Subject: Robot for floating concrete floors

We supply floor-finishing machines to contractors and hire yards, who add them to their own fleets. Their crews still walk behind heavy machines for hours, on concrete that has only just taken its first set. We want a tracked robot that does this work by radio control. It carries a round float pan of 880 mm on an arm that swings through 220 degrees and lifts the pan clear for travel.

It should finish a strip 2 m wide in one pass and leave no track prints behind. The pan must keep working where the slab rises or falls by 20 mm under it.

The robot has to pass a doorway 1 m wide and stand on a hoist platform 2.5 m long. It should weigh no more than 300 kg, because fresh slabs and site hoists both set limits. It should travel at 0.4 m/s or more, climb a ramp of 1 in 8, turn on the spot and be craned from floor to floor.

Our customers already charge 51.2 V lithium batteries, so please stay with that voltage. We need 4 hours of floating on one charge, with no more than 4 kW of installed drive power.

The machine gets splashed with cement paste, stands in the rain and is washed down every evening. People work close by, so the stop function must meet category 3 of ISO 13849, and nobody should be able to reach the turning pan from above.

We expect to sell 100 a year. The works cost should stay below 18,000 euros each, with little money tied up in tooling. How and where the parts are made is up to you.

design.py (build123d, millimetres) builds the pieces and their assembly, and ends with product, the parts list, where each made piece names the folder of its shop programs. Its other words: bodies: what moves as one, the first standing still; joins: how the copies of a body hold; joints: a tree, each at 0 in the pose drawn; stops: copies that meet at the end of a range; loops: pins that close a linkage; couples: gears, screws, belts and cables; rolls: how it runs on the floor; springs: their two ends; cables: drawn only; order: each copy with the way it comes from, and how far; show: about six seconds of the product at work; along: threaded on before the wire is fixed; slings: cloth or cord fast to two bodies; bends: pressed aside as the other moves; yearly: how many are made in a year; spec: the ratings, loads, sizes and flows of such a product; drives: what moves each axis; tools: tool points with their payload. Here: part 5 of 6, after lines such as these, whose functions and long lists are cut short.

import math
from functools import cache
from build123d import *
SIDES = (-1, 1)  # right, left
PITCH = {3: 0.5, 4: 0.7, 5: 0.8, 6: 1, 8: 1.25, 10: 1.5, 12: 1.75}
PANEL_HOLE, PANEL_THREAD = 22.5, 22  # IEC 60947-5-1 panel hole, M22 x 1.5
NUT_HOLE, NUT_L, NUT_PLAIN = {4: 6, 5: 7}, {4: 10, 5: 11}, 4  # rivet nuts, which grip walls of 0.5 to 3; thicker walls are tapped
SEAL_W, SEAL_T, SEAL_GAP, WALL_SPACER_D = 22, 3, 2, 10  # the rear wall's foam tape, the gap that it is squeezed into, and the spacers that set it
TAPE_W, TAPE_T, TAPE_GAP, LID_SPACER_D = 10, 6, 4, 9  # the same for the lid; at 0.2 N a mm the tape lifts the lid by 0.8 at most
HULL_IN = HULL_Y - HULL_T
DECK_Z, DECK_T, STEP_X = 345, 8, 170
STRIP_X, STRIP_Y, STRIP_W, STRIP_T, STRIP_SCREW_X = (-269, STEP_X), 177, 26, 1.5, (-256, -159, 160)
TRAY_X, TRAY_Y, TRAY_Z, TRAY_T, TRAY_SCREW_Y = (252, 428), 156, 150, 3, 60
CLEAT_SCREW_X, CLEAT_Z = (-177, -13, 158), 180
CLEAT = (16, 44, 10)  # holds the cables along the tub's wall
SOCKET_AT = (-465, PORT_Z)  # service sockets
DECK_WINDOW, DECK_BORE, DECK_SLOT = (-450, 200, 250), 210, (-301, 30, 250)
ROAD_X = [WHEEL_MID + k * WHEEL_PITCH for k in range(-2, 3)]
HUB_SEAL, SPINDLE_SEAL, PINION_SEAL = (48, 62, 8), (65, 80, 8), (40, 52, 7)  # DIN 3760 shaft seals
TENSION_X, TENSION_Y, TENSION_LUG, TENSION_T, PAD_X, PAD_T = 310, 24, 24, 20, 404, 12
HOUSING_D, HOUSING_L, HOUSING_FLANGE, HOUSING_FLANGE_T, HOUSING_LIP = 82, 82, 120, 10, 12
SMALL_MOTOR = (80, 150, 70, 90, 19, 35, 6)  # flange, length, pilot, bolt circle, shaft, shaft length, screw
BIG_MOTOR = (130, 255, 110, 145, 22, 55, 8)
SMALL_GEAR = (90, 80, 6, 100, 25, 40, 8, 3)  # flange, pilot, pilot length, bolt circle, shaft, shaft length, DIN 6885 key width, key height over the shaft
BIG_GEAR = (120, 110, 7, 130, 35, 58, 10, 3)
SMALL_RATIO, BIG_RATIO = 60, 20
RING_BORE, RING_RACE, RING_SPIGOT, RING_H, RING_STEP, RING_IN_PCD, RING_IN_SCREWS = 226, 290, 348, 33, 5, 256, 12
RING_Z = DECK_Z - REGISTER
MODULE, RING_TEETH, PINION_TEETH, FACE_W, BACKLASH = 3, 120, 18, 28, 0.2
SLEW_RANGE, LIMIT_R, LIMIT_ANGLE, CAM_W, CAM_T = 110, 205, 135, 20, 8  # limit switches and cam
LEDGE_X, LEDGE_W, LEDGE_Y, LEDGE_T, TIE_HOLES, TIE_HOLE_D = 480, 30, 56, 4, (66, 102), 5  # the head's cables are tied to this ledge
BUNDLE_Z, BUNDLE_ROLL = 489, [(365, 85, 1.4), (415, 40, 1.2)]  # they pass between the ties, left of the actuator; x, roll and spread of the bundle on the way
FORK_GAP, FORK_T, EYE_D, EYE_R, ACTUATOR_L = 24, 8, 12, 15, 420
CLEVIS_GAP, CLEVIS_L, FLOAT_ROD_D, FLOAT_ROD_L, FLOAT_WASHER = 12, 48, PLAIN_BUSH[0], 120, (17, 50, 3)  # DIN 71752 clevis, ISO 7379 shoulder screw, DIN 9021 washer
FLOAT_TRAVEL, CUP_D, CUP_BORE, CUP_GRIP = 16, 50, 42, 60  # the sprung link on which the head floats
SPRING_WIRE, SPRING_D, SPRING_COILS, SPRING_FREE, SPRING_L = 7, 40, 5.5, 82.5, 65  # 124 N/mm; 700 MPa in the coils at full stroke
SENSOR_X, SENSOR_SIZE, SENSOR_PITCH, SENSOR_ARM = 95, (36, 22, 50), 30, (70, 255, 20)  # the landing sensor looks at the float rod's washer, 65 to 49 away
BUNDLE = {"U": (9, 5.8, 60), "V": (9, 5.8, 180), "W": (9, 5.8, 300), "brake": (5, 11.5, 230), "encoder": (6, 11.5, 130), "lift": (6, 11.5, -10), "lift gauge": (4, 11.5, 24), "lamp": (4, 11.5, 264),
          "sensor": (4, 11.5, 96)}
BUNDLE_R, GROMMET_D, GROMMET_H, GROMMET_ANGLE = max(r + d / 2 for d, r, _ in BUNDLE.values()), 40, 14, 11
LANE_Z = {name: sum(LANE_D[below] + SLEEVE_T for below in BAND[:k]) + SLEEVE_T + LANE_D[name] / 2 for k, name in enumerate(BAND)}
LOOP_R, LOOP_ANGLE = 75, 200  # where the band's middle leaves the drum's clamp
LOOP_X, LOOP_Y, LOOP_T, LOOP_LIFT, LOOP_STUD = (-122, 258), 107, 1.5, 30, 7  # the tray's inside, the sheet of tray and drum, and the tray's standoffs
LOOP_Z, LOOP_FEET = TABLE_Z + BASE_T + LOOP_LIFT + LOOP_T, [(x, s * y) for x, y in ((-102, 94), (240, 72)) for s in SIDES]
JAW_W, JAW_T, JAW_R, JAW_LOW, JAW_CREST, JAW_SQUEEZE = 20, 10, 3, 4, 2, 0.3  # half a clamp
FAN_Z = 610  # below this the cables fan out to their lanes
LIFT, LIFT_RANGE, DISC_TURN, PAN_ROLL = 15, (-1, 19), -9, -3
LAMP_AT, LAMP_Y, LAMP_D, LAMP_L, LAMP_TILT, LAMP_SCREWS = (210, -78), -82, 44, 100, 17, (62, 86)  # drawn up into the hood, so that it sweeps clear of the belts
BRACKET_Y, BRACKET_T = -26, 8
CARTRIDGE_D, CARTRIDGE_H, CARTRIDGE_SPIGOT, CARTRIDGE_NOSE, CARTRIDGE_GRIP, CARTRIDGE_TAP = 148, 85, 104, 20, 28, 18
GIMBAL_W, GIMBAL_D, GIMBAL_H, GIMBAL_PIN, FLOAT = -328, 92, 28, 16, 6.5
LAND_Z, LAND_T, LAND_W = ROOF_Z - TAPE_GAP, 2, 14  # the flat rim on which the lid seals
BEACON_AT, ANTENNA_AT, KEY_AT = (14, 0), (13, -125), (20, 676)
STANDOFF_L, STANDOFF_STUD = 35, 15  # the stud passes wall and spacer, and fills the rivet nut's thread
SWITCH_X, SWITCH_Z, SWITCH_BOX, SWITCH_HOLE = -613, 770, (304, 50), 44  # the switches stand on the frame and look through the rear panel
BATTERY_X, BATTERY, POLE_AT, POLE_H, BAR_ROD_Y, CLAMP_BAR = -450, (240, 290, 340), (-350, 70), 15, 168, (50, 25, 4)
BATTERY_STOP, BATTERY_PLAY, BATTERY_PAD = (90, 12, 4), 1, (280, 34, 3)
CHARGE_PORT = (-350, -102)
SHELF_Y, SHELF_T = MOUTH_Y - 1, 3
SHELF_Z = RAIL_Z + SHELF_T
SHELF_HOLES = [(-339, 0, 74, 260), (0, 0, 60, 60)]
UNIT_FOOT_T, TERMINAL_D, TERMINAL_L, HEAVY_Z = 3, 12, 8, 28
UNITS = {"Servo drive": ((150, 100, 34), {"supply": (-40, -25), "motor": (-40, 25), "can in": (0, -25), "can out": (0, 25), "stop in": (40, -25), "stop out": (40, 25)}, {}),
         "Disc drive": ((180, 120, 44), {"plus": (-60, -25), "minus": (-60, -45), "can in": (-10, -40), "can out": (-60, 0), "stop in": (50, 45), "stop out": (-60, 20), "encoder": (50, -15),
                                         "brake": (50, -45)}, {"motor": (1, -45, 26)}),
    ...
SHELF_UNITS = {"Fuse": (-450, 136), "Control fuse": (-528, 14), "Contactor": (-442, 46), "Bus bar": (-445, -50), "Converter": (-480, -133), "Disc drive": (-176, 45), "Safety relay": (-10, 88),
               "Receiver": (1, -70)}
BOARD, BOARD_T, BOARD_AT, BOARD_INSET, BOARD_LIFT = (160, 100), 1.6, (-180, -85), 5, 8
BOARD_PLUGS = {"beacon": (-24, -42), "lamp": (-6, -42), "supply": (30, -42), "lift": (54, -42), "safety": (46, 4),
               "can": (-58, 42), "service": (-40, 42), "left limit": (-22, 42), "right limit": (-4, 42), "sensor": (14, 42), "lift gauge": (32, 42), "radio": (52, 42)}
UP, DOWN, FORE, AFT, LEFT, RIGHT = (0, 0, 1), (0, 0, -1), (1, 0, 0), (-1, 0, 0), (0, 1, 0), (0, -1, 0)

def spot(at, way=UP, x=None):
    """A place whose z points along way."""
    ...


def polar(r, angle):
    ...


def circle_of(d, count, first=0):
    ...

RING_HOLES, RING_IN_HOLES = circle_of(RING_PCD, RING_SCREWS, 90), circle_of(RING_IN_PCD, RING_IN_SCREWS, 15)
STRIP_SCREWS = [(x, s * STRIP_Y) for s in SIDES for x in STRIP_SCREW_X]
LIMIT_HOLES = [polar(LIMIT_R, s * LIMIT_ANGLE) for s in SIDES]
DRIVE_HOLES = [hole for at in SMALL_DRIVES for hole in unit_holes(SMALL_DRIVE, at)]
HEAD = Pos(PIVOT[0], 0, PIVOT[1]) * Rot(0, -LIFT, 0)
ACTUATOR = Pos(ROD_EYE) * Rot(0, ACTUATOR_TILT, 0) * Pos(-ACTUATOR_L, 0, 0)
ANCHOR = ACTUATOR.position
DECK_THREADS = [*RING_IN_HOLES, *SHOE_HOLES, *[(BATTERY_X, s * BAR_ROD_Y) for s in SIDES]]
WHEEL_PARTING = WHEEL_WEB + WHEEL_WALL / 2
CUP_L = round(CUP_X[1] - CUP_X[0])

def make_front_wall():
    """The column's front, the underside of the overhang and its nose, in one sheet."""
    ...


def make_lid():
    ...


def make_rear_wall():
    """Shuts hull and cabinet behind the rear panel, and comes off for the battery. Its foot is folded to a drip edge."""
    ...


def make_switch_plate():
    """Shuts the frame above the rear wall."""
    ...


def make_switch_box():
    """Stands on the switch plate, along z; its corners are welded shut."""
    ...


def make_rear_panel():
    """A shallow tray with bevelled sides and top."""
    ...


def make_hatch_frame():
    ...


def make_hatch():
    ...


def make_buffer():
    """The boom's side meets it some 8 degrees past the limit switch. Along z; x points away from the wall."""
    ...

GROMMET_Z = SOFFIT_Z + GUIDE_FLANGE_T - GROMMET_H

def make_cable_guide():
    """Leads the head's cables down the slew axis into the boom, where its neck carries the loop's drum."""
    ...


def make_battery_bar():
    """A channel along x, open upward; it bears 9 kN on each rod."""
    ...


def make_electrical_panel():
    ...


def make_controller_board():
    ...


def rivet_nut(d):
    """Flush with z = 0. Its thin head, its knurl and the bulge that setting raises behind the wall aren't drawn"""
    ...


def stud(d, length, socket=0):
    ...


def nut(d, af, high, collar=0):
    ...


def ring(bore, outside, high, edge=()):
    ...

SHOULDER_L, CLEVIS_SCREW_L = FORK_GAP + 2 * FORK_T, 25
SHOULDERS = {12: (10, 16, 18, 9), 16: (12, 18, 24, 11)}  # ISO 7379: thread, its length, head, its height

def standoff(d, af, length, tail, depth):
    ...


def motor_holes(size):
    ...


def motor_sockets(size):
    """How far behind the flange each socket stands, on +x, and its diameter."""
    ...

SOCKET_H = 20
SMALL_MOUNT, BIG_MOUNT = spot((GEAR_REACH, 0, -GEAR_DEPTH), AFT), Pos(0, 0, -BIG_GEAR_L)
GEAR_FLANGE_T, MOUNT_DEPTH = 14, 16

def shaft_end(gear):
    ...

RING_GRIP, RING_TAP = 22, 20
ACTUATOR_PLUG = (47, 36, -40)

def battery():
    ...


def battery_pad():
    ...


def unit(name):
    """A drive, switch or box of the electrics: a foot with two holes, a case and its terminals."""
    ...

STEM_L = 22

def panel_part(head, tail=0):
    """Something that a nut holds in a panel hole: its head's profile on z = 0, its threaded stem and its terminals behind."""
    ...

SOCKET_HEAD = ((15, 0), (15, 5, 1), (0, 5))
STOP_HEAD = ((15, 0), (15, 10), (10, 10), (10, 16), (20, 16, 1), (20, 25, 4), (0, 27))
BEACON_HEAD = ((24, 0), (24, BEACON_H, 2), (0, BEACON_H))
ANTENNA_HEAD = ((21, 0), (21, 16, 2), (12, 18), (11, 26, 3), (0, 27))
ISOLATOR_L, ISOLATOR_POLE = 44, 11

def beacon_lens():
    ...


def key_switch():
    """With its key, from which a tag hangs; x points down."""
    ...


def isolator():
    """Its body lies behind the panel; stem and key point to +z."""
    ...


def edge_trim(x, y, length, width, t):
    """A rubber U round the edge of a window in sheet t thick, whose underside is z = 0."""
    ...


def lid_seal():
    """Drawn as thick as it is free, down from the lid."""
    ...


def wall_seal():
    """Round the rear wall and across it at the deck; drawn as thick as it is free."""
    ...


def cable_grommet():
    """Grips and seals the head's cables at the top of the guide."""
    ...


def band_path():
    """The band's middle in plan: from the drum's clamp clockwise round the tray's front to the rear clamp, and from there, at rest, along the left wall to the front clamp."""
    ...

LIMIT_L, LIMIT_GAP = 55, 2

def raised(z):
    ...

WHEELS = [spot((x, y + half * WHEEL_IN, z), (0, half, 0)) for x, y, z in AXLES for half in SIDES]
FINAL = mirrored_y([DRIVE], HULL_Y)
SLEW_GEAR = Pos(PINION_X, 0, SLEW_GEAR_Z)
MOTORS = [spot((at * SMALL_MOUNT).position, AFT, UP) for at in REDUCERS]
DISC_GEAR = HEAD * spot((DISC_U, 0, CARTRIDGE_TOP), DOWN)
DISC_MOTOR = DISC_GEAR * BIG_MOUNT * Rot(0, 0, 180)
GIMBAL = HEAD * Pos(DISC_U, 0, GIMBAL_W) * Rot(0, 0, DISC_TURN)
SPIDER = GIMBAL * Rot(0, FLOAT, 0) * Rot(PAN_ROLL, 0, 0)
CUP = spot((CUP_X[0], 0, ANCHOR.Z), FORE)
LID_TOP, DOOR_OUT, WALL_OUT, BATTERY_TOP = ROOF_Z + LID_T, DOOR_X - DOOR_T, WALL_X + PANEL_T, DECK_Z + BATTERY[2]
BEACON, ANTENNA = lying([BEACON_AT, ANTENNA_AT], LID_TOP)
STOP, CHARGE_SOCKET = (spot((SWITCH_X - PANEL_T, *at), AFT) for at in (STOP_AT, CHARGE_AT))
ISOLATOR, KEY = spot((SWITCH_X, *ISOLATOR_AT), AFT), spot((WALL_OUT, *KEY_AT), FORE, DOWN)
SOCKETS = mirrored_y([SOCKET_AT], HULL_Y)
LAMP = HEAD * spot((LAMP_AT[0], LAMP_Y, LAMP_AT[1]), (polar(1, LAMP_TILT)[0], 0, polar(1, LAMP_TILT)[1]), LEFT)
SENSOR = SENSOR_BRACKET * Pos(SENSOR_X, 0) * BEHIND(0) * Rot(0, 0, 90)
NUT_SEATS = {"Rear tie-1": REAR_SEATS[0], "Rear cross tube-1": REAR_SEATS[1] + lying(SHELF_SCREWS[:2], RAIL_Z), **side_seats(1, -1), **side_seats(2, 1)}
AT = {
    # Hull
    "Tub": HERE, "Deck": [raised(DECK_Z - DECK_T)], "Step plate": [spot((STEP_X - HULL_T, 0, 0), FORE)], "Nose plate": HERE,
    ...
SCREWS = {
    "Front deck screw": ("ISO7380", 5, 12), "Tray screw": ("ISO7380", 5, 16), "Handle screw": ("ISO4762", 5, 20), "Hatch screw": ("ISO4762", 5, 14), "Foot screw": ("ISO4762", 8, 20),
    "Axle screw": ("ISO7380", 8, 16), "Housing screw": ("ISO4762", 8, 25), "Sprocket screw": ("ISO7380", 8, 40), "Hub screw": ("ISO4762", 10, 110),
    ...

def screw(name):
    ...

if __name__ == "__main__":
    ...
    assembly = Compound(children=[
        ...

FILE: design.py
        *[at * make_hatch_frame() for at in AT["Hatch frame"]],  # Hatch frame
        *[at * make_hatch() for at in AT["Hatch"]],  # Hatch
        *[at * screw("Hatch frame screw") for at in AT["Hatch frame screw"]],  # Hatch frame screw
        *[at * make_front_wall() for at in AT["Front wall"]],  # Front wall
        *[at * screw("Wall screw") for at in AT["Wall screw"]],  # Wall screw
        *[at * make_buffer() for at in AT["Buffer"]],  # Buffer
        *[at * screw("Buffer screw") for at in AT["Buffer screw"]],  # Buffer screw
        *[at * make_cable_guide() for at in AT["Cable guide"]],  # Cable guide
        *[at * cable_grommet() for at in AT["Cable grommet"]],  # Cable grommet
        *[at * screw("Guide screw") for at in AT["Guide screw"]],  # Guide screw
        *[at * nut(5, 8, 4.7, 1.5) for at in AT["Guide nut"]],  # Guide nut
        *[at * make_lid() for at in AT["Lid"]],  # Lid
        *[at * screw("Lid screw") for at in AT["Lid screw"]],  # Lid screw
        *[at * lid_seal() for at in AT["Lid seal"]],  # Lid seal
        *[at * ring(5.3, LID_SPACER_D, TAPE_GAP + LAND_T) for at in AT["Lid spacer"]],  # Lid spacer
        *[at * make_switch_plate() for at in AT["Switch plate"]],  # Switch plate
        *[at * make_switch_box() for at in AT["Switch box"]],  # Switch box
        *[at * make_rear_wall() for at in AT["Rear wall"]],  # Rear wall
        *[at * wall_seal() for at in AT["Wall seal"]],  # Wall seal
        *[at * ring(5.3, WALL_SPACER_D, SEAL_GAP) for at in AT["Wall spacer"]],  # Wall spacer
        *[at * screw("Rear wall screw") for at in AT["Rear wall screw"]],  # Rear wall screw
        *[at * make_rear_panel() for at in AT["Rear panel"]],  # Rear panel
        *[at * standoff(5, 10, STANDOFF_L, STANDOFF_STUD, 14) for at in AT["Rear standoff"]],  # Rear standoff
        *[at * screw("Rear screw") for at in AT["Rear screw"]],  # Rear screw
        *[at * battery() for at in AT["Battery"]],  # Battery
        *[at * make_battery_bar() for at in AT["Battery bar"]],  # Battery bar
        *[at * battery_pad() for at in AT["Battery pad"]],  # Battery pad
        *[at * stud(8, 370) for at in AT["Battery rod"]],  # Battery rod
        *[at * nut(8, 13, 6.8, 2.4) for at in AT["Battery nut"]],  # Battery nut
        *[at * make_electrical_panel() for at in AT["Electrical panel"]],  # Electrical panel
        *[at * screw("Shelf screw") for at in AT["Shelf screw"]],  # Shelf screw
        *[at * unit("Fuse") for at in AT["Fuse"]],  # Fuse
        *[at * unit("Control fuse") for at in AT["Control fuse"]],  # Control fuse
        *[at * unit("Safety relay") for at in AT["Safety relay"]],  # Safety relay
        *[at * unit("Contactor") for at in AT["Contactor"]],  # Contactor
        *[at * unit("Bus bar") for at in AT["Bus bar"]],  # Bus bar
        *[at * unit("Converter") for at in AT["Converter"]],  # Converter
        *[at * unit("Disc drive") for at in AT["Disc drive"]],  # Disc drive
        *[at * unit("Receiver") for at in AT["Receiver"]],  # Receiver
        *[at * screw("Unit screw") for at in AT["Unit screw"]],  # Unit screw
        *[at * rivet_nut(4) for at in AT["Unit nut"]],  # Unit nut
        *[at * edge_trim(*SHELF_HOLES[0], SHELF_T) for at in AT["Riser trim"]],  # Riser trim
        *[at * edge_trim(*SHELF_HOLES[1], SHELF_T) for at in AT["Neck trim"]],  # Neck trim
        *[at * unit("Servo drive") for at in AT["Servo drive"]],  # Servo drive
        *[at * screw("Drive screw") for at in AT["Drive screw"]],  # Drive screw
        *[at * make_controller_board() for at in AT["Controller board"]],  # Controller board
        *[at * standoff(3, 5.5, BOARD_LIFT, 5, 6) for at in AT["Board standoff"]],  # Board standoff
        *[at * screw("Board screw") for at in AT["Board screw"]],  # Board screw
        *[at * panel_part(BEACON_HEAD) for at in AT["Beacon"]],  # Beacon
        *[at * beacon_lens() for at in AT["Beacon lens"]],  # Beacon lens
        *[at * panel_part(ANTENNA_HEAD) for at in AT["Antenna"]],  # Antenna
        *[at * panel_part(STOP_HEAD, 24) for at in AT["Stop button"]],  # Stop button
        *[at * isolator() for at in AT["Isolator"]],  # Isolator
        *[at * key_switch() for at in AT["Key switch"]],  # Key switch
        *[at * panel_part(SOCKET_HEAD) for at in AT["Socket"]],  # Socket
        *[at * panel_part(SOCKET_HEAD) for at in AT["Charge socket"]],  # Charge socket
        *[at * nut(PANEL_THREAD, 27, 5) for at in AT["Panel nut"]],  # Panel nut
    ])


# ======== The product ========

def each(*names):
    return [f"{name}-{k + 1}" for name in names for k in range(len(AT[name]))]


def some(name, *numbers):
    return [f"{name}-{k}" for k in numbers]


def share(k, count, *names):
    """The k-th of count equal lots of these pieces' copies."""
    return [copy for name in names for copy in each(name)[k * len(AT[name]) // count:(k + 1) * len(AT[name]) // count]]


def nuts_in(*names):
    """The M5 rivet nuts that are set in these copies, or in all copies of these pieces."""
    hosts = [host for host, seats in NUT_SEATS.items() for _ in seats]
    return [nut for nut, host in zip(each("Rivet nut"), hosts) if host in names or host.rpartition("-")[0] in names]


def place_of(copy):
    name, _, k = copy.rpartition("-")
    return AT[name][int(k) - 1]


def xyz(vector):
    return [round(v, 4) for v in vector]


def axis_of(place):
    return {"at": xyz(place.position), "axis": xyz(place.z_axis.direction)}


GREY, ORANGE, DARK, BLACK, ZINC = "#33474d paint", "#e4561c paint", "#202224 paint", "#17191b plastic", "zinc steel"
S235, S355, AL_SHEET, AL_BAR = "mild steel S235", "structural steel S355", "aluminium 5052-H32", "aluminium 6061-T6"
MADE = [
    (S355, GREY, ["Tub", "Deck", "Idler guide", "Idler slider", "Axle", "Float guide"]),
    (S235, GREY, ["Step plate", "Nose plate", "Ledger", "Rear tie", "Battery stop", "Track beam", "Slider rest", "Push pad", "Outrigger", "Outrigger post", "Outrigger foot", "Tension lug",
                  "Boom base", "Boom tie", "Anchor lug", "Boom cheek", "Cable ledge", "Arm", "Pivot tube", "Head tie", "Lift post", "Hanger", "Head base", "Lamp bracket", "Rear post", "Front post", "Nose post",
                  "Top rail", "Mid rail", "Cross tube", "Rear cross tube", "Post shoe", "Hatch frame", "Battery bar", "Stern post", "Hull rib", "Foot pad", "Tray bearer", "Switch plate", "Switch box",
                  "Locating foot", "Lifting pad", "Sensor bracket", "Lid rim", "Brow bar"]),
    (AL_SHEET, GREY, ["Front deck", "Boom roof", "Right boom side", "Left boom side", "Tail roof", "Tail side", "Tail end", "Hood side", "Hood roof", "Hood front", "Hood back", "Front wall", "Side panel", "Hatch",
                      "Rear wall", "Gear floor", "Gear wall"]),
    (AL_SHEET, ORANGE, ["Lid", "Rear panel", "Guard"]),
    (S355, ORANGE, ["Guard rib", "Guard stringer"]),
    ("aluminium 6063-T6", ORANGE, ["Guard rim"]),
    (S235, ORANGE, ["Turntable", "Skirt", "Limit cam", "Guard clamp"]),
    (S355, DARK, ["Sprocket", "Spider arm", "Blade bar"]),
    (S235, "#4a3a34 paint", ["Pan", "Pan lug"]),
    (S355, "blackened steel", ["End washer"]),
    (S235, ZINC, ["Trunnion keeper"]),
    ("spring steel", ZINC, ["Float spring"]),
    ("wear steel 450 HB", DARK, ["Blade"]),
    ("steel C45", ZINC, ["Sprocket hub", "Spindle", "Gimbal ring"]),
    ("steel C45", "brass", ["Pivot pin"]),
    ("alloy steel 42CrMo4", "blackened steel", ["Pinion"]),  # runs in grease
    ("cast iron", DARK, ["Spider"]),
    (AL_SHEET, "aluminium", ["Drive tray", "Electrical panel", "Reducer spacer", "Spider cap", "Loop tray", "Loop drum"]),
    (AL_SHEET, "#17191b paint", ["Name plate"]),
    (AL_BAR, "#17191b paint", ["Drive housing", "Spindle housing"]),
    (AL_BAR, "aluminium", ["Hub spacer", "Spindle spacer", "Loop hub"]),
    ("PP-GF30", BLACK, ["Wheel", "Drum"]),  # takes up no water, so the bearings' seats stay tight
    ("acetal (POM)", BLACK, ["Cable guide", "Loop clamp"]),
    ("TPU", "#c9b54a plastic", ["Buffer"]),
    ("FR4", "green plastic", ["Controller board"]),
]


def thread(d, start, end, male=False, pitch=None):
    return {"male": male, "d": d, "pitch": pitch or PITCH[d], "from": xyz(start), "to": xyz(end)}


def bought(name, finish, material, grams, threads=()):
    return {"bought": name, "finish": finish, "material": material, "grams": grams, **({"threads": list(threads)} if threads else {})}


def reducer_threads(gear, motor, mount):
    return [*[thread(8, (x, y, 0), (x, y, -GEAR_FLANGE_T)) for x, y in circle_of(gear[3], 4, 45)],
            *[thread(motor[6], (mount * Pos(x, y, 0)).position, (mount * Pos(x, y, MOUNT_DEPTH)).position) for x, y in motor_holes(motor)]]

def shaft_thread(gear):
    return [thread(10, (0, 0, shaft_end(gear)), (0, 0, shaft_end(gear) - 24))]


TAPPED = {"Tension lug": [thread(10, (0, 0, 0), (0, 0, TENSION_T))],
          "Deck": [thread(d, (x, y, 0), (x, y, DECK_T), pitch=pitch) for d, pitch, points in ((8, None, DECK_THREADS), (5, None, STRIP_SCREWS), (12, 1, LIMIT_HOLES)) for x, y in points]}
SERVO = "brushless servo motor 48 V 500 W 3000 rpm 1.6 N m, 80 flange, IP65, with spring brake and absolute encoder"
DISC_SERVO = "brushless servo motor 48 V 2300 W 3000 rpm 7.3 N m, 130 flange, IP65, with spring brake 10 N m and encoder"
REDUCER, DISC_REDUCER = "right-angle planetary reducer size 90, 60:1, sealed, for 3 kN of thrust", "planetary reducer size 120, 20:1, sealed, for 4 kN of thrust"
RING, LIFTER = "sealed crossed-roller slewing bearing, 120 outer teeth of module 3", "linear actuator 24 V 100 W 4 kN 10 mm/s, stroke 70, self-locking screw, end switches, potentiometer, rod wiper"
STEM = [thread(PANEL_THREAD, (0, 0, 0), (0, 0, -STEM_L), True, 1.5)]
BOUGHT = {
    **{name: {"bought": f"{standard} M{d}x{length}", "finish": "blackened steel" if name == "Foot screw" else ZINC} for name, (standard, d, length) in SCREWS.items()},
    **{name: {"bought": size} for name, size in {
        "Tension bolt": "ISO4017 M10x120", "Tension nut": "ISO4032 M10", "Sprocket washer": "ISO7089 M8", "Foot dowel": "ISO2338 8x20", "Spacer dowel": "ISO2338 8x20",
        "Eye nut": "ISO7040 M10", "Arm set screw": "ISO4026 M10x16", "Arm nut": "ISO4035 M10",
        "Lifting plug": "ISO4026 M12x16", "Guide nut": "ISO7040 M5", "Battery rod": "ROD M8x370", "Battery nut": "ISO7040 M8", "Loop nut": "ISO4035 M5"}.items()},
    **{name: bought(f"knurled rivet nut M{d} with flush head, for a {NUT_HOLE[d]} hole", ZINC, "steel", grams, [thread(d, (0, 0, -NUT_PLAIN), (0, 0, -NUT_L[d]))])
       for name, d, grams in (("Rivet nut", 5, 1.6), ("Unit nut", 4, 1.2))},
    **{name: bought(f"rubber edge trim for {t} mm sheet", "#17191b rubber", "rubber EPDM", grams) for name, t, grams in (("Deck trim", DECK_T, 18), ("Riser trim", SHELF_T, 16), ("Neck trim", SHELF_T, 6))},
    "Gimbal pin": bought("hardened dowel ISO 8734 16 x 90", "steel", "bearing steel", 142), "Trunnion pin": bought("hardened pull dowel ISO 8735 16 x 32", "steel", "bearing steel", 44),
    "Drum sleeve": bought("spacer sleeve 8.4 x 13 x 4", ZINC, "steel", 2), "Lock washer": bought("wedge lock washer pair DIN 25201 M10", ZINC, "alloy steel", 2),
    "Axle washer": bought("wide washer DIN 9021 M8", ZINC, "steel", 6), "Pinion washer": bought("thick hardened washer DIN 6340 M10", ZINC, "alloy steel", 16),
    "Wheel bearing inner": bought("sealed ball bearing 6004-2RS", "steel", "bearing steel", 24), "Wheel bearing outer": bought("sealed ball bearing 6004-2RS", "steel", "bearing steel", 45),
    "Wheel spacer": bought("spacer ring 20 x 26 x 4", "steel", "steel", 7), "Clamp screw": {"bought": "ISO4026 M8x8", "finish": "blackened steel"},
    **{name: bought("shaft seal with dust lip DIN 3760 AS {} x {} x {}".format(*size), "#17191b rubber", "rubber NBR", grams)
       for name, size, grams in (("Hub seal", HUB_SEAL, 14), ("Spindle seal", SPINDLE_SEAL, 22), ("Pinion seal", PINION_SEAL, 9))},
    **{name: bought(f"{lining}-lined wrapped bush ISO 3547 16 x 18 x 12", "bronze", "bronze", 5) for name, lining in (("Gimbal bush", "POM"), ("Float bush", "PTFE"))},
    "Wall seal": bought(f"self-adhesive closed-cell EPDM foam tape {SEAL_W} x {SEAL_T}", "#17191b rubber", "foam", 22),
    "Lid seal": bought(f"self-adhesive soft closed-cell EPDM foam tape {TAPE_W} x {TAPE_T}, 20 kPa", "#17191b rubber", "foam", 20),
    "Wall spacer": bought(f"spacer ring 5.3 x {WALL_SPACER_D} x {SEAL_GAP}", ZINC, "steel", 1), "Lid spacer": bought(f"spacer sleeve 5.3 x {LID_SPACER_D} x {TAPE_GAP + LAND_T}", ZINC, "steel", 2),
    "Battery pad": bought("self-adhesive rubber strip {} x {} x {}".format(*BATTERY_PAD), "#17191b rubber", "rubber EPDM", 35),
    "Gear seal": bought(f"edge seal with wiper lip for {STRIP_T} mm sheet", "#17191b rubber", "rubber NBR", 55),
    "Gimbal boot": bought("rubber joint boot, collars 62 and 122, with its two ear clamps", "#17191b rubber", "rubber CR", 80),  # the clamps aren't drawn
    "Grease nipple": bought("grease nipple DIN 71412 A M6", ZINC, "steel", 3, [thread(6, (0, 0, 0), (0, 0, -5.5), True)]),
    "Cable grommet": bought(f"slit multi-hole cable grommet for a {GROMMET_D} bore", "#17191b rubber", "rubber EPDM", 16),
    "Loop sleeve": bought("flat chafe sleeve of woven UHMW-PE webbing, with a PE keder bead", "#17191b fabric", "fabric", 170),
    "Loop standoff": bought(f"hexagon standoff M5 x {LOOP_LIFT}, stud {LOOP_STUD} long", ZINC, "steel", 20,
                            [thread(5, (0, 0, 0), (0, 0, -LOOP_STUD), True), thread(5, (0, 0, LOOP_LIFT), (0, 0, LOOP_LIFT - 12))]),
    "Cable cleat": bought("cable-tie cleat with M5 insert", BLACK, "PA6", 8, [thread(5, (0, 0, 0), (0, 0, CLEAT[2]))]),
    "Hub bearing inner": bought("sealed ball bearing 6008-2RS", "steel", "bearing steel", 70), "Hub bearing outer": bought("sealed ball bearing 6008-2RS", "steel", "bearing steel", 125),
    "Spindle bearing inner": bought("sealed ball bearing 6011-2RS", "steel", "bearing steel", 140), "Spindle bearing outer": bought("sealed ball bearing 6011-2RS", "steel", "bearing steel", 245),
    "Belt": bought("corded rubber track belt 200 wide, 50 pitch, 50 lugs", "#232426 rubber", "rubber NR", 8000),
    "Handle": bought("bow handle, 100 centres", GREY, "aluminium", 60),
    "Motor": bought(SERVO, BLACK, "aluminium", 2300), "Motor rotor": bought(SERVO, "steel", "steel", 700),
    "Disc motor": bought(DISC_SERVO, BLACK, "aluminium", 9100), "Disc motor rotor": bought(DISC_SERVO, "steel", "steel", 2700),
    "Reducer": bought(REDUCER, "aluminium", "aluminium", 3700, reducer_threads(SMALL_GEAR, SMALL_MOTOR, SMALL_MOUNT)),
    "Reducer output": bought(REDUCER, "steel", "steel", 1000, shaft_thread(SMALL_GEAR)), "Reducer input": bought(REDUCER, "steel", "steel", 250),
    "Disc reducer": bought(DISC_REDUCER, "aluminium", "aluminium", 5500, reducer_threads(BIG_GEAR, BIG_MOTOR, BIG_MOUNT)),
    "Disc reducer output": bought(DISC_REDUCER, "steel", "steel", 1800, shaft_thread(BIG_GEAR)), "Disc reducer input": bought(DISC_REDUCER, "steel", "steel", 300),
    "Slewing ring inner": bought(RING, "steel", "alloy steel 42CrMo4", 6000),
    "Slewing ring outer": bought(RING, "steel", "alloy steel 42CrMo4", 7800, [thread(8, (x, y, RING_H + RING_STEP), (x, y, RING_H + RING_STEP - RING_TAP)) for x, y in RING_HOLES]),
    "Actuator": bought(LIFTER, BLACK, "aluminium", 3300), "Actuator rod": bought(LIFTER, "blackened steel", "steel", 900),
    **{name: bought(f"shoulder screw ISO 7379 {d} x {length}, M{tail}", "blackened steel", "alloy steel", grams, [thread(tail, (0, 0, -length), (0, 0, -length - reach), True)])
       for name, d, length, grams in (("Eye screw", EYE_D, SHOULDER_L, 60), ("Clevis screw", EYE_D, CLEVIS_SCREW_L, 47), ("Float rod", FLOAT_ROD_D, FLOAT_ROD_L, 240))
       for tail, reach, *_ in [SHOULDERS[d]]},
    "Clevis": bought("clevis DIN 71752 G 12 x 24", ZINC, "steel", 120, [thread(12, (-CLEVIS_L, 0, 0), (-2 * CLEVIS_GAP, 0, 0))]), "Float washer": bought("wide washer DIN 9021 M16", ZINC, "steel", 41),
    "Pivot bush": bought("flanged bronze bush ISO 4379 20 x 25 x 24", "bronze", "bronze", 42),
    "Limit switch": bought("inductive proximity switch M12 x 1, 24 V PNP, 4 mm", "steel", "brass", 30, [thread(12, (0, 0, 0), (0, 0, -LIMIT_L), True, 1)]),
    "Limit nut": bought("thin nut M12 x 1", ZINC, "brass", 4, [thread(12, (0, 0, 0), (0, 0, 4), False, 1)]),
    "Work lamp": bought("work lamp, white LED, 24 V 6 W, IP67", BLACK, "aluminium", 220, [thread(5, (BRACKET_Y - LAMP_Y, 0, z), (BRACKET_Y - LAMP_Y - 12, 0, z)) for z in LAMP_SCREWS]),
    "Landing sensor": bought("laser distance sensor 30 to 80 mm, 24 V 1 W, 0 to 10 V, IP67", BLACK, "aluminium", 90, [thread(5, (0, s * SENSOR_PITCH / 2, 0), (0, s * SENSOR_PITCH / 2, 12)) for s in SIDES]),
    "Blanking plug": bought("rubber blanking plug for a 22 hole", "#1f2e33 rubber", "rubber EPDM", 6),
    "Rear standoff": bought(f"hexagon standoff M5 x {STANDOFF_L}, stud {STANDOFF_STUD} long", ZINC, "steel", 26,
                            [thread(5, (0, 0, 0), (0, 0, -STANDOFF_STUD), True), thread(5, (0, 0, STANDOFF_L), (0, 0, STANDOFF_L - 14))]),
    "Board standoff": bought("hexagon standoff M3 x 8", "brass", "brass", 2, [thread(3, (0, 0, 0), (0, 0, -5), True), thread(3, (0, 0, BOARD_LIFT), (0, 0, BOARD_LIFT - 6))]),
    "Battery": bought("LiFePO4 battery 51.2 V 100 Ah with protection board (BMS) and thermistor, 200 A peak, fused charge port 30 A", "#2a4d8f paint", "steel", 40000),
    "Servo drive": bought("servo drive 48 V 15 A, 30 A peak, CAN, safe torque off, brake output, IP65", BLACK, "aluminium", 450),
    "Disc drive": bought("servo drive 48 V 60 A, 120 A peak, CAN, safe torque off, brake output", BLACK, "aluminium", 1200),
    "Fuse": bought("fuse 125 A 80 V in its holder", BLACK, "PBT", 120), "Contactor": bought("contactor 200 A 72 V with precharge resistor and mirror contact, coil 24 V 3 W", BLACK, "PBT", 450),
    "Control fuse": bought("fuse 10 A 80 V in its holder", BLACK, "PBT", 25),
    "Safety relay": bought("two-channel safety relay 24 V 3 W, ISO 13849 category 3, with instant and delayed contacts 6 A", "#d8b21c plastic", "PA6", 250),
    "Bus bar": bought("two-pole distribution block 200 A with branch fuses", "#b02020 plastic", "PBT", 300), "Converter": bought("DC converter 48 V to 24 V 10 A, fused", "aluminium", "aluminium", 400),
    "Receiver": bought("radio receiver 24 V 1 W, serial, with two stop contacts", BLACK, "ABS", 100), "Antenna": bought("puck antenna with M22 stem", BLACK, "ASA", 70, STEM),
    "Beacon": bought("signal beacon, green LED, 24 V 2 W", BLACK, "PC", 60, STEM), "Beacon lens": bought("signal beacon, green LED, 24 V 2 W", "#1f9a45 plastic", "PC", 15),
    "Stop button": bought("emergency stop switch 22 mm, 24 V 3 A IP67, two break contacts", "#c0281e plastic", "PA6", 50, STEM),
    "Key switch": bought("key switch 22 mm 24 V 3 A with key", BLACK, "zinc", 70, STEM), "Socket": bought("service socket 22 mm 30 V 4 A IP67, CAN", BLACK, "PA6", 30, STEM),
    "Charge socket": bought("panel socket 22 mm 60 V 30 A IP67 with pilot contact and captive cap", BLACK, "PA6", 35, STEM),
    "Isolator": bought("battery isolator switch 200 A 60 V IP67", "#c0281e plastic", "PA6", 180, [thread(PANEL_THREAD, (0, 0, 0), (0, 0, 14), True, 1.5)]),
    "Panel nut": bought("lock nut M22 x 1.5", BLACK, "PA6", 3, [thread(PANEL_THREAD, (0, 0, 0), (0, 0, 5), False, 1.5)]),
}

SIDE_NAMES = ("right", "left")
WHEEL_NAMES = [f"{side} {axle} {half}" for side, halves in zip(SIDE_NAMES, (("outer", "inner"), ("inner", "outer"))) for axle in [*[f"road wheel {k + 1}" for k in range(len(ROAD_X))], "idler"] for half in halves]
ROTOR_NAMES = ("right track rotor", "left track rotor", "slew rotor")
BOOM_FRAME = each("Boom base", "Boom cheek", "Boom tie", "Anchor lug", "Float guide", "Cable ledge", "Sensor bracket")
HEAD_FRAME = each("Arm", "Pivot tube", "Head tie", "Lift post", "Hanger", "Head base", "Lamp bracket", "Guard rib", "Guard stringer")
BODIES = {
    "chassis": ["Tub-1"],
    **{f"{side} sprocket": [*share(k, 2, "Sprocket hub", "Sprocket", "Drum", "Drum sleeve", "Sprocket washer", "Sprocket screw", "Hub screw", "Hub bearing inner", "Hub spacer"), f"End washer-{k + 1}",
                            f"Lock washer-{k + 1}", f"Reducer output-{k + 1}"]
       for k, side in enumerate(SIDE_NAMES)},
    **{name: [f"Motor rotor-{k}", f"Reducer input-{k}"] for k, name in enumerate(ROTOR_NAMES, 1)},
    **{name: [f"Wheel-{k}", *share(k - 1, len(WHEELS), "Wheel bearing outer")] for k, name in enumerate(WHEEL_NAMES, 1)},
    "pinion": [*each("Pinion", "Pinion washer", "Pinion screw"), "Lock washer-3", "Reducer output-3"],
    "boom": [*each("Slewing ring outer", "Turntable", "Skirt", "Limit cam", "Turntable screw", "Boom screw", "Boom roof", "Right boom side", "Left boom side", "Tail roof", "Tail side", "Tail end", "Cover screw",
                   "Name plate", "Plate screw", "Pivot pin", "Float bush", "Float spring", "Landing sensor", "Loop tray", "Loop standoff", "Loop tray screw, thread lock", "Loop sleeve"),
             *[copy for k in (1, 2) for copy in share(k, 3, "Loop clamp", "Loop screw, thread lock", "Loop nut")],
             *BOOM_FRAME, *some("Bracket screw", 3, 4), "Grease nipple-2", each("Axle washer")[-1], each("Axle screw")[-1]],
    "float rod": [*each("Float rod", "Float washer", "Clevis", "Clevis screw"), "Eye nut-1"], "actuator": ["Actuator-1"], "actuator rod": ["Actuator rod-1"],
    "head": [*HEAD_FRAME, *each("Pivot bush", "Work lamp", "Hood side", "Hood roof", "Hood front", "Hood back", "Hood screw", "Guard", "Guard rim", "Guard clamp",
                                "Guard screw", "Disc reducer", "Disc motor", "Disc motor screw", "Spindle housing", "Spindle seal", "Spindle bearing outer", "Disc reducer screw", "Cartridge screw"),
             *some("Bracket screw", 1, 2), *some("Handle", 5, 6), *share(1, 2, "Handle screw"), *nuts_in("Arm"), "Eye screw-1", "Eye nut-2"],
    "disc rotor": each("Disc motor rotor", "Disc reducer input"),
    "spindle": [*each("Disc reducer output", "Spindle", "Spindle bearing inner", "Spindle spacer", "Spindle screw", "Gimbal pin"), "End washer-3", "Lock washer-4"],
    "gimbal": each("Gimbal ring", "Gimbal bush"),
    "pan": [*each("Spider", "Spider cap", "Gimbal boot", "Trunnion pin", "Trunnion keeper", "Trunnion screw", "Spider arm", "Arm set screw", "Arm nut", "Blade", "Blade bar", "Blade screw", "Pan", "Pan lug",
                  "Pan screw"), "Grease nipple-1"],
}


TRAY_NUTS, PANEL_NUTS = each("Unit nut")[:len(DRIVE_HOLES)], each("Unit nut")[len(DRIVE_HOLES):]


def joined(how, these, those):
    """One copy to each of several, or copy by copy."""
    these, those = ([v] if isinstance(v, str) else v for v in (these, those))
    return [[a, b, how] for a, b in zip(these * len(those) if len(these) == 1 else these, those)]


# Steel is joined by MIG fillets, stitched on sheet; the aluminium covers and the guard are TIG welded, and their corners ground flush.
# Each weldment has its free cut edges dressed by hand, and is powder coated before its rivet nuts, bushes and bearings go in.
# The side panels, the front wall, the gear floor and the cleats are bedded in polyurethane sealant; the lid and the rear wall, which come off for service, close on foam tape,
# and their screws draw up on spacers that are bonded to them.
JOINS = [
    *joined("weld", "Tub-1", each("Deck", "Step plate", "Nose plate", "Ledger", "Stern post", "Hull rib", "Foot pad", "Tray bearer")), *joined("weld", "Step plate-1", each("Ledger")),
    *joined("weld", ["Tub-1", "Tub-1", *each("Ledger")], each("Lifting pad")), *joined("weld", each("Stern post"), some("Lifting pad", 1, 2)),
    *joined("weld", "Gear floor-1", "Gear wall-1"), *joined("glue", "Gear wall-1", "Gear seal-1"),
    *joined("weld", "Deck-1", each("Battery stop", "Stern post", "Hull rib")), *joined("weld", "Rear tie-1", each("Stern post")),
    *joined("press", "Tub-1", each("Foot dowel")), *joined("press", "Reducer spacer-1", each("Spacer dowel")),
    *joined("press", each("Deck", "Drive housing", "Spindle housing", "Cable guide"), each("Pinion seal", "Hub seal", "Spindle seal", "Cable grommet")),
    *joined("glue", "Lid-1", each("Lid seal", "Lid spacer")), *joined("glue", "Rear wall-1", each("Wall seal", "Wall spacer")),
    *joined("glue", each("Spider", "Battery bar"), each("Spider cap", "Battery pad")), *joined("clamp", "Gimbal boot-1", "Spider-1"),
    *joined("weld", "Float guide-1", each("Anchor lug")), *joined("press", "Float guide-1", each("Float bush")), *joined("press", "Gimbal ring-1", each("Gimbal bush")),
    *joined("weld", "Switch plate-1", each("Rear post", "Top rail", "Switch box")), *joined("weld", "Brow bar-1", each("Top rail")),
    *joined("weld", "Lid rim-1", each("Top rail", "Brow bar", "Switch plate")),
    *[join for host in NUT_SEATS for join in joined("crimp", host, nuts_in(host))], *joined("crimp", "Drive tray-1", TRAY_NUTS), *joined("crimp", "Electrical panel-1", PANEL_NUTS),
    *joined("snap", "Deck-1", "Deck trim-1"), *joined("snap", "Electrical panel-1", each("Riser trim", "Neck trim")),
    *joined("weld", each("Outrigger"), each("Outrigger post")), *joined("weld", each("Outrigger"), [foot for k in range(2) for foot in share(k, 2, "Locating foot", "Outrigger foot")]),
    *[join for k in range(2) for join in [*joined("weld", f"Track beam-{k + 1}", [*share(k, 2, "Outrigger post", "Idler guide", "Slider rest"), *share(k, 2, "Axle")[:-1]]),
                                          *joined("weld", f"Idler slider-{k + 1}", [f"Push pad-{k + 1}", share(k, 2, "Axle")[-1]]),
                                          *joined("press", f"Sprocket hub-{k + 1}", share(k, 2, "Hub bearing inner"))]],
    *joined("weld", each("Idler guide"), each("Tension lug")),
    *[join for k, wheel in enumerate(each("Wheel")) for join in joined("press", wheel, share(k, len(WHEELS), "Wheel bearing outer"))],
    *joined("weld", "Turntable-1", each("Skirt", "Limit cam")),
    *[join for cheek in each("Boom cheek") for join in joined("weld", cheek, each("Boom base", "Boom tie"))], *joined("weld", "Boom tie-1", each("Anchor lug")),
    *joined("weld", ["Boom cheek-2", "Anchor lug-2"], each("Cable ledge", "Sensor bracket")), *joined("weld", "Loop hub-1", "Loop drum-1"),
    *joined("weld", "Boom roof-1", each("Right boom side", "Left boom side")), *joined("weld", "Tail roof-1", each("Tail side")), *joined("weld", "Tail end-1", each("Tail side", "Tail roof")),
    *[join for arm in each("Arm") for join in joined("weld", arm, each("Pivot tube", "Head tie"))], *joined("weld", "Head tie-1", each("Lift post", "Lamp bracket")),
    *joined("weld", each("Arm"), each("Hanger")), *joined("weld", "Head base-1", each("Hanger")), *joined("press", "Pivot tube-1", each("Pivot bush")),
    *[join for side in each("Hood side") for join in joined("weld", side, each("Hood roof", "Hood front", "Hood back"))], *joined("weld", "Hood roof-1", each("Hood front", "Hood back")),
    *joined("weld", "Guard-1", "Guard rim-1"), *joined("weld", "Head base-1", each("Guard rib", "Guard stringer")), *joined("weld", "Guard rib-2", each("Guard stringer")),
    *joined("press", "Spindle-1", each("Spindle bearing inner")), *joined("press", "Spider-1", each("Trunnion pin")),  # the gimbal pin floats: the spider's bore shuts it in at both ends
    *joined("weld", each("Blade"), each("Blade bar")), *joined("weld", "Pan-1", each("Pan lug")),
    *joined("weld", each("Post shoe"), each("Rear post", "Front post")),
    *[join for k in (1, 2) for join in [*joined("weld", f"Mid rail-{k}", [f"Rear post-{k}", f"Front post-{k}", f"Nose post-{k}", *each("Cross tube")]),
                                        *joined("weld", f"Rear post-{k}", [f"Top rail-{k}", "Rear cross tube-1"]), *joined("weld", f"Top rail-{k}", f"Nose post-{k}")]],
    *[join for k in range(2) for join in joined("snap", f"Side panel-{k + 1}", share(k, 2, "Blanking plug"))],
]


def hinge(name, on_body, place, moves=None, **more):
    return {"name": name, "type": "hinge", "on": on_body, "moves": moves or name, **axis_of(place), **more}


def about_y(point):
    return spot(tuple(point), LEFT)


JOINTS = [
    *[hinge(f"{side} track", "chassis", about_y((at * raised(HOUSING_L / 2)).position), f"{side} sprocket") for side, at in zip(SIDE_NAMES, FINAL)],
    hinge("slew", "chassis", raised(RING_Z + RING_H / 2), "boom", range=[-SLEW_RANGE, SLEW_RANGE]),
    hinge("lift", "boom", about_y(HEAD.position), "head", range=list(LIFT_RANGE), after={"float": 0}),
    hinge("disc", "head", DISC_GEAR * raised(CARTRIDGE_H / 2), "spindle"),
    hinge("pan pitch", "spindle", GIMBAL * about_y((0, 0, 0)), "gimbal", range=[-2 * FLOAT, 0], holds_by="load"),
    hinge("pan roll", "gimbal", SPIDER * spot((0, 0, 0), FORE), "pan", range=[-FLOAT - PAN_ROLL, FLOAT - PAN_ROLL], holds_by="load"),
    {"name": "float", "type": "slide", "on": "boom", "moves": "float rod", **axis_of(CUP * raised((SPRING_L + CUP_L) / 2)), "range": [-FLOAT_TRAVEL, 0], "holds_by": "load"},
    hinge("actuator swing", "float rod", about_y(ANCHOR), "actuator"),
    {"name": "actuator stroke", "type": "slide", "on": "actuator", "moves": "actuator rod", **axis_of(ACTUATOR * spot((ACTUATOR_L / 2, 0, 0), FORE))},
    hinge("pinion", "chassis", SLEW_GEAR),
    *[hinge(name, "chassis", at) for name, at in zip(ROTOR_NAMES, MOTORS)],
    hinge("disc rotor", "head", DISC_MOTOR),
    *[hinge(name, "chassis", about_y((at * raised(WHEEL_PARTING)).position)) for name, at in zip(WHEEL_NAMES, WHEELS)],
]

SLEW_RATIO = RING_TEETH / PINION_TEETH
COUPLES = [
    *[{"follows": rotor, "drive": drive, "ratio": SMALL_RATIO, "between": [f"Reducer input-{k}", f"Reducer output-{k}"], "unit": True}
      for k, (rotor, drive) in enumerate(zip(ROTOR_NAMES, ("right track", "left track", "pinion")), 1)],
    {"follows": "pinion", "drive": "slew", "ratio": -SLEW_RATIO, "between": ["Pinion-1", "Slewing ring outer-1"]},
    {"follows": "disc rotor", "drive": "disc", "ratio": BIG_RATIO, "between": ["Disc reducer input-1", "Disc reducer output-1"], "unit": True},
    *[{"follows": name, "drive": f"{SIDE_NAMES[side]} track", "between": [f"Wheel-{k + 1}", f"Sprocket-{side + 1}"], "belt": f"Belt-{side + 1}"}
      for k, name in enumerate(WHEEL_NAMES) for side in [2 * k // len(WHEELS)]],
]

# Torque at the joint = motor x ratio x efficiency; the servo motors give twice their rated torque for short times.
# Tracks: 1.6 x 60 x 0.9; 50 rpm at the sprocket is 0.46 m/s. Slew: 1.6 x 400 x 0.8, which its drive limits to 450. Lift: 4 kN at a lever of 0.178 m or more. Disc: 7.3 x 20 x 0.93.
# At work the head floats: the spring behind the actuator carries a part of its weight, and the pan follows the slab 26 mm up or down at 11 N a mm, about 400 N in the middle.
# The landing sensor reads this link: 0 in the air, where the head pulls it against its stop, and up to 16 mm on the slab, at any slew. The controller lowers the head until it reads 8.
# Running time: 400 N on the pan at friction 0.5 and 110 rpm is 0.68 kW, or 0.85 from the battery; with slew, tracks and controls 1.1 kW, and 4.2 h from 90% of 5.12 kWh. 4 kW is the installed power.
DRIVES = [
    *[{"joint": f"{side} track", "by": [f"Motor-{k}", f"Motor rotor-{k}"], "rated": 86, "peak": 172, "speed": 300, "brake": True} for k, side in enumerate(SIDE_NAMES, 1)],
    {"joint": "slew", "by": ["Motor-3", "Motor rotor-3"], "rated": 450, "peak": 900, "speed": 40, "brake": True},
    {"joint": "lift", "by": ["Actuator-1", "Actuator rod-1"], "rated": 710, "peak": 710, "speed": 3, "brake": True},
    {"joint": "disc", "by": ["Disc motor-1", "Disc motor rotor-1"], "rated": 135, "peak": 270, "speed": 900, "brake": True},
]


def run(body, corners, d):
    """A cable's points along straight runs, with bends of 3.5 diameters' radius."""
    corners = [Vector(c) for c in corners]
    ways = [(b - a).normalized() for a, b in zip(corners, corners[1:])]
    points = [(corners[0], ways[0])]
    for corner, before, after in zip(corners[1:], ways, ways[1:]):
        back = 3.5 * d * math.tan(math.radians(before.get_angle(after) / 2))
        points += [(corner - before * back, before), (corner + after * back, after)]
    points.append((corners[-1], ways[-1]))
    return [[body, xyz(p), xyz(way)] for k, (p, way) in enumerate(points) if k == 0 or (p - points[k - 1][0]).length > 2]


def cable(d, *corners, finish="black rubber", then=()):
    return {"d": d, "finish": finish, "through": [*run("chassis", corners, d), *then]}


def terminal(name, which, k=1):
    (length, _, high), on_top, on_ends = UNITS[name]
    at = Pos(*on_top[which], high + TERMINAL_L) if which in on_top else Pos(on_ends[which][0] * length / 2, on_ends[which][1], HEAVY_Z)
    return (AT[name][k - 1] * at).position


def plug(name):
    return (AT["Controller board"][0] * Pos(*BOARD_PLUGS[name], BOARD_T)).position


def at_height(point, z):
    return Vector(point.X, point.Y, z)


def over(a, z, b):
    """Up from a, across at the height z, and down to b."""
    return a, at_height(a, z), at_height(b, z), b


def tail_of(place, length=STEM_L):
    return (place * raised(-length)).position


def motor_socket(place, size, k=0):
    return (place * Pos(size[0] / 2 + SOCKET_H, 0, -motor_sockets(size)[k][0])).position


RISER_X, TRAY_RUN_Z, HEAVY_RUN_Z = DECK_SLOT[0] - 8, 245, SHELF_Z + HEAVY_Z


def to_hull(start, z, y, level):
    """From a terminal on the panel, down in front of the battery and through the deck."""
    return start, at_height(start, z), (RISER_X, y, z), (RISER_X, y, level)


def along_wall(d, side, level, lane, end):
    """Out to the tub's wall at that level, forward along its cleats, and down onto a servo drive; lane is the cable's height on the cleats."""
    y, z, top = side * (HULL_IN - CLEAT[2] - d / 2), CLEAT_Z + lane, TRAY_RUN_Z + lane
    return (CLEAT_SCREW_X[0] - 55 + lane, y, level), (CLEAT_SCREW_X[0] - 45 + lane, y, z), (CLEAT_SCREW_X[-1] + 20, y, z), (TRAY_X[0] - 20, y - side * 20, top), at_height(end, top), end


def free(*points):
    """Points (place, direction) of a cable that hangs free."""
    return [["boom", xyz(point), xyz(Vector(way).normalized())] for point, way in points]


def in_drum(name, x, y):
    """One cable's points from (x, y) in the guide's neck to the drum's clamp: half a turn in plan, while it sinks to its lane. It stands still."""
    a, b, _ = Vector(x, y).rotate(Axis.Z, -LOOP_ANGLE)
    r, lead, drop, points = (LOOP_R - a) / 2, JAW_W - b, FAN_Z - LOOP_Z - LANE_Z[name], []
    for angle in range(0, 91, 10):
        (c, s), reach = polar(1, angle), lead + math.pi * r
        gone = reach * (1 - c)
        turn = max(gone - lead, 0) / r
        point = Vector(a + r * (1 - math.cos(turn)), b + min(gone, lead) + r * math.sin(turn), FAN_Z - drop * s)
        way = Vector(reach * s * math.sin(turn), reach * s * math.cos(turn), -drop * c).normalized()
        points.append(["chassis", *[xyz(v.rotate(Axis.Z, LOOP_ANGLE)) for v in (point, way)]])
    return points


def in_band(name, steps=32):
    """Its points in the sleeve."""
    path, lane = band_path(), Vector(0, 0, LOOP_Z + LANE_Z[name])
    shares = [("chassis", JAW_W / path.length), *[("boom", k / steps) for k in range(2, steps + 1)]]
    return [[body, xyz(path @ share + lane), xyz(path % share)] for body, share in shares]


def gathered(name):
    """Its points from the front clamp to the ledge: the band closes to a round bundle, and this rolls over."""
    _, r, angle = BUNDLE[name]
    return free(*[((x, sum(TIE_HOLES) / 2 + b, BUNDLE_Z + a), FORE) for x, roll, spread in BUNDLE_ROLL for a, b in [polar(r * spread, angle + roll)]])


def in_bundle(name, onward=()):
    """Its points beside the bundle's middle: over the ledge, and along the points onward."""
    ledge = [((LEDGE_X + s * LEDGE_W / 2, sum(TIE_HOLES) / 2, BUNDLE_Z), FORE) for s in SIDES]
    (a, b), side, points = polar(*BUNDLE[name][1:]), Vector(UP), []
    for body, point, way in [*free(*ledge), *onward]:
        side = (side - Vector(way) * side.dot(Vector(way))).normalized()
        points.append([body, xyz(Vector(point) + side * a + side.cross(Vector(way)) * b), way])
    return points


def into_boom(name, start, z=None, onward=()):
    """Across the panel at the height z, down the slew axis, through the drum and round the loop to the ledge. Only the loop moves as the boom slews, and it only bends."""
    d, r, angle = BUNDLE[name]
    x, y = polar(r, angle + GROMMET_ANGLE)
    lead = [start + Vector(0, y, x), (x, y, start.Z + x)] if z is None else [start, at_height(start, z), (2 * x, 2 * y, z), (2 * x, 2 * y, SHELF_Z + 16), (x, y, SHELF_Z - 14)]
    return cable(d, *lead, (x, y, GROMMET_Z), then=[*in_drum(name, x, y), *in_band(name), *gathered(name), *in_bundle(name, onward)])


def then_to(lead, *stretches):
    """Goes on from the ledge by itself."""
    return {**lead, "through": [point for stretch in (lead["through"], *stretches) for point in stretch]}


def back_to_actuator(name, y, r, up):
    """A half turn of radius r from the ledge, up and back to the actuator's plug."""
    x, y0, z = in_bundle(name)[-1][1]
    return [*free(((x + r, (y0 + y) / 2, z + r), UP), ((x, y, z + 2 * r), AFT)), ["actuator", xyz(LIFT_PLUG + Vector(0, 0, up)), RIGHT]]


def on_head(u, y, w):
    return (HEAD * Pos(u, y, w)).position


POLES = [Vector(POLE_AT[0], s * POLE_AT[1], BATTERY_TOP + POLE_H) for s in SIDES]
ISOLATOR_POLES = [(ISOLATOR * Pos(s * ISOLATOR_POLE, 0, -ISOLATOR_L)).position for s in SIDES]
DISC_POWER, DISC_ENCODER = (motor_socket(DISC_MOTOR, BIG_MOTOR, k) for k in range(2))
LIFT_PLUG = (ACTUATOR * Pos(*ACTUATOR_PLUG)).position
SLEW_SOCKET, SLEW_TERMINAL = motor_socket(MOTORS[2], SMALL_MOTOR), terminal("Servo drive", "motor", 3)
LAMP_LEAD, SENSOR_LEAD = (LAMP * Pos(*polar(LAMP_D / 2, 45), 16)).position, (SENSOR * Pos(0, SENSOR_SIZE[2] / 2, SENSOR_SIZE[1] / 2)).position
MOTOR_BIGHT = [*free(((680, 58, 622), FORE)), *run("head", [on_head(420, 54, 72), on_head(445, 54, 72), on_head(490, 0, 72), DISC_POWER], 12)]
RED, BLUE, YELLOW = "#b02020 rubber", "#2a3f8f rubber", "#d8b21c rubber"

# Rails
#   51.2 V, 80 A (160 A for seconds): battery, 125 A fuse, isolator, contactor, bus bar; 25 mm2. The bus bar feeds the disc drive (10 mm2) and the three servo drives (2.5 mm2).
#     The charge socket goes straight to the battery's own fused charge port (4 mm2), so it charges with isolator, contactor and key off.
#   24 V, 10 A: converter, fed from the contactor's input stud through a 10 A fuse beside it (1.5 mm2); it supplies the controller board, and through it the safety relay, the actuator,
#     the lamps, the sensors and the receiver.
#   5 V, 0.5 A: on the board, for its controller and the CAN transceiver.
# Track and slew motors: each has its servo drive on the tray; one hybrid cable carries its phases, its brake and its encoder.
# Disc motor: disc drive on the panel; each phase is a single core of 16 mm2 (53 A, 10 W a metre for the three), beside a brake pair and an encoder cable. All four drives lie on one CAN line.
# The line has a TVS array at both of its plugs on the board. These and the potentiometer's plug are of a series that takes no 24 V lead.
# All nine cables through the slew axis are drag-chain cables for 10 million bends at a radius of 7.5 diameters; the loop bends them no tighter, and nothing twists them.
# Actuator: on the board two relays choose its direction and a MOSFET drives it by PWM; its potentiometer has a lead of its own. Limit switches, landing sensor and receiver: inputs of the board.
# Stop: both contacts of the stop button, the key switch, the receiver's stop contacts and the charge socket's pilot lie in the safety relay's two channels, apart from the controller.
#   The relay cuts the actuator's supply at once and has the drives brake; after 0.5 s it takes their torque off and drops the contactor, whose mirror contact it watches, and all four
#   spring brakes close. It closes again only on a start from the radio.
# No fan: the drives cool into their plates, and the shut hull breathes and drains by four holes in its floor. The board is conformally coated. The cable ties aren't drawn
CABLES = [
    cable(10, POLES[1], at_height(POLES[1], HEAVY_RUN_Z), (POLE_AT[0], SHELF_UNITS["Fuse"][1] + 6, HEAVY_RUN_Z), terminal("Fuse", "in"), finish=RED),
    cable(10, terminal("Fuse", "out"), ISOLATOR_POLES[1], finish=RED),
    cable(10, ISOLATOR_POLES[0], ISOLATOR_POLES[0] + Vector(26, 0, 0), terminal("Contactor", "in") - Vector(26, 0, 0), terminal("Contactor", "in"), finish=RED),
    cable(10, terminal("Contactor", "out"), *[(-368, terminal(name, which).Y, HEAVY_RUN_Z) for name, which in (("Contactor", "out"), ("Bus bar", "plus"))], terminal("Bus bar", "plus"), finish=RED),
    cable(10, POLES[0], at_height(POLES[0], HEAVY_RUN_Z), terminal("Bus bar", "minus")),
    cable(7, *over(terminal("Bus bar", "disc plus"), 826, terminal("Disc drive", "plus")), finish=RED),
    cable(7, *over(terminal("Bus bar", "disc minus"), 826, terminal("Disc drive", "minus"))),
    cable(4, *over(terminal("Contactor", "tap"), 815, terminal("Control fuse", "in")), finish=RED),
    cable(4, *over(terminal("Control fuse", "out"), 802, terminal("Converter", "plus")), finish=RED),

    cable(8, tail_of(CHARGE_SOCKET), (*CHARGE_PORT, SWITCH_Z), (*CHARGE_PORT, BATTERY_TOP + POLE_H)),
    cable(4, *over(terminal("Bus bar", "converter"), 810, terminal("Converter", "minus"))),
    cable(6, *over(terminal("Converter", "out"), 808, plug("supply"))),
    cable(4, *over(terminal("Safety relay", "contactor"), 814, terminal("Contactor", "coil"))),
    *[cable(4, *over(terminal("Safety relay", name), z, tail + Vector(20, 0, 0)), tail) for name, z, tail in (("stop", 829, tail_of(STOP, STEM_L + 24)), ("charger", 832, tail_of(CHARGE_SOCKET)))],
    cable(4, *over(terminal("Safety relay", "key"), 804, Vector(RISER_X - 6, *KEY_AT)), tail_of(KEY)),
    cable(4, *over(terminal("Safety relay", "radio"), 796, terminal("Receiver", "stop"))),
    cable(6, *over(terminal("Safety relay", "board"), 806, plug("safety"))),
    cable(5, *over(terminal("Safety relay", "drives"), 820, terminal("Disc drive", "stop in")), finish=YELLOW),
    cable(4, plug("beacon"), at_height(plug("beacon"), 798), at_height(BEACON.position, 798), tail_of(BEACON)),
    cable(4, *over(plug("radio"), 800, terminal("Receiver", "link"))),
    cable(3, terminal("Receiver", "aerial"), at_height(terminal("Receiver", "aerial"), 795), at_height(ANTENNA.position, 800), tail_of(ANTENNA)),
    cable(5, *over(plug("can"), 818, terminal("Disc drive", "can in")), finish=BLUE),
    *[cable(5, *corners, finish=finish) for line, y, level, lane, finish in (("can", -42, 310, 19, BLUE), ("stop", -54, 304, 12, YELLOW))
      for corners in [(*to_hull(terminal("Disc drive", f"{line} out"), 835 - lane, y, level), *along_wall(5, -1, level, lane, terminal("Servo drive", f"{line} in"))),
                      *[over(terminal("Servo drive", f"{line} out", a), 220, terminal("Servo drive", f"{line} in", b)) for a, b in ((1, 3), (3, 2))]]],
    *[cable(8, *to_hull(terminal("Bus bar", name), 822, y, level), *along_wall(8, side, level, lane, terminal("Servo drive", "supply", k)))
      for name, k, side, y, level, lane in (("right", 1, -1, -116, 275, -12), ("left", 2, 1, 116, 275, -12), ("slew", 3, 1, 50, 306, 14))],
    *[cable(9, start, at_height(start, 292), *along_wall(9, side, 292, 1, terminal("Servo drive", "motor", k)))
      for k, side in enumerate(SIDES, 1) for start in [motor_socket(MOTORS[k - 1], SMALL_MOTOR)]],
    cable(9, SLEW_SOCKET, at_height(SLEW_SOCKET, 316), (70, 0, 316), (140, 0, TRAY_RUN_Z), at_height(SLEW_TERMINAL, TRAY_RUN_Z), SLEW_TERMINAL),
    *[cable(4, *to_hull(plug(f"{side} limit"), 810, s * 30, 298), (-262, s * 64, 298), at_height(at.position, 298), tail_of(at, LIMIT_L)) for side, s, at in zip(SIDE_NAMES, SIDES, AT["Limit switch"])],
    *[cable(4, *to_hull(plug("service"), 802, s * 80, SOCKET_AT[1]), (SOCKET_AT[0], s * 80, SOCKET_AT[1]), tail_of(at)) for s, at in zip(SIDES, SOCKETS)],
    *[into_boom(phase, terminal("Disc drive", "motor"), onward=MOTOR_BIGHT) for phase in "UVW"],
    into_boom("brake", terminal("Disc drive", "brake"), 816, MOTOR_BIGHT),
    then_to(into_boom("encoder", terminal("Disc drive", "encoder"), 822), free(((630, 88, 605), FORE), ((745, 78, 562), FORE)),
            run("head", [on_head(420, 72, 110), on_head(440, 72, 120), on_head(490, 0, 142), DISC_ENCODER], 6)),
    *[then_to(into_boom(name, plug(name), z), back_to_actuator(name, y, r, up)) for name, z, y, r, up in (("lift", 790, 84, 48, 14), ("lift gauge", 796, 92, 36, 0))],
    then_to(into_boom("lamp", plug("lamp"), 784), free(((535, 56, 450), DOWN)), run("head", [on_head(75, 16, 0), on_head(75, -76, 0), on_head(205, -76, 0), LAMP_LEAD], 4)),
    then_to(into_boom("sensor", plug("sensor"), 829), run("boom", [(525, 104, 510), (525, 104, 557), (130, 90, 557), (50, 60, ANCHOR.Z), (50, SENSOR_LEAD.Y, ANCHOR.Z), SENSOR_LEAD], 4)),
]

HEAD_UP, HEAD_FORE, PAN_UP = (Vector(xyz(way)) for way in (HEAD.z_axis.direction, HEAD.x_axis.direction, SPIDER.z_axis.direction))
OUTWARD = (RIGHT, LEFT)


def put(copies, way=None, travel=60):
    copies = [copies] if isinstance(copies, str) else copies
    return {"put": copies, **({"from": xyz(way), "travel": travel} if way is not None else {})}
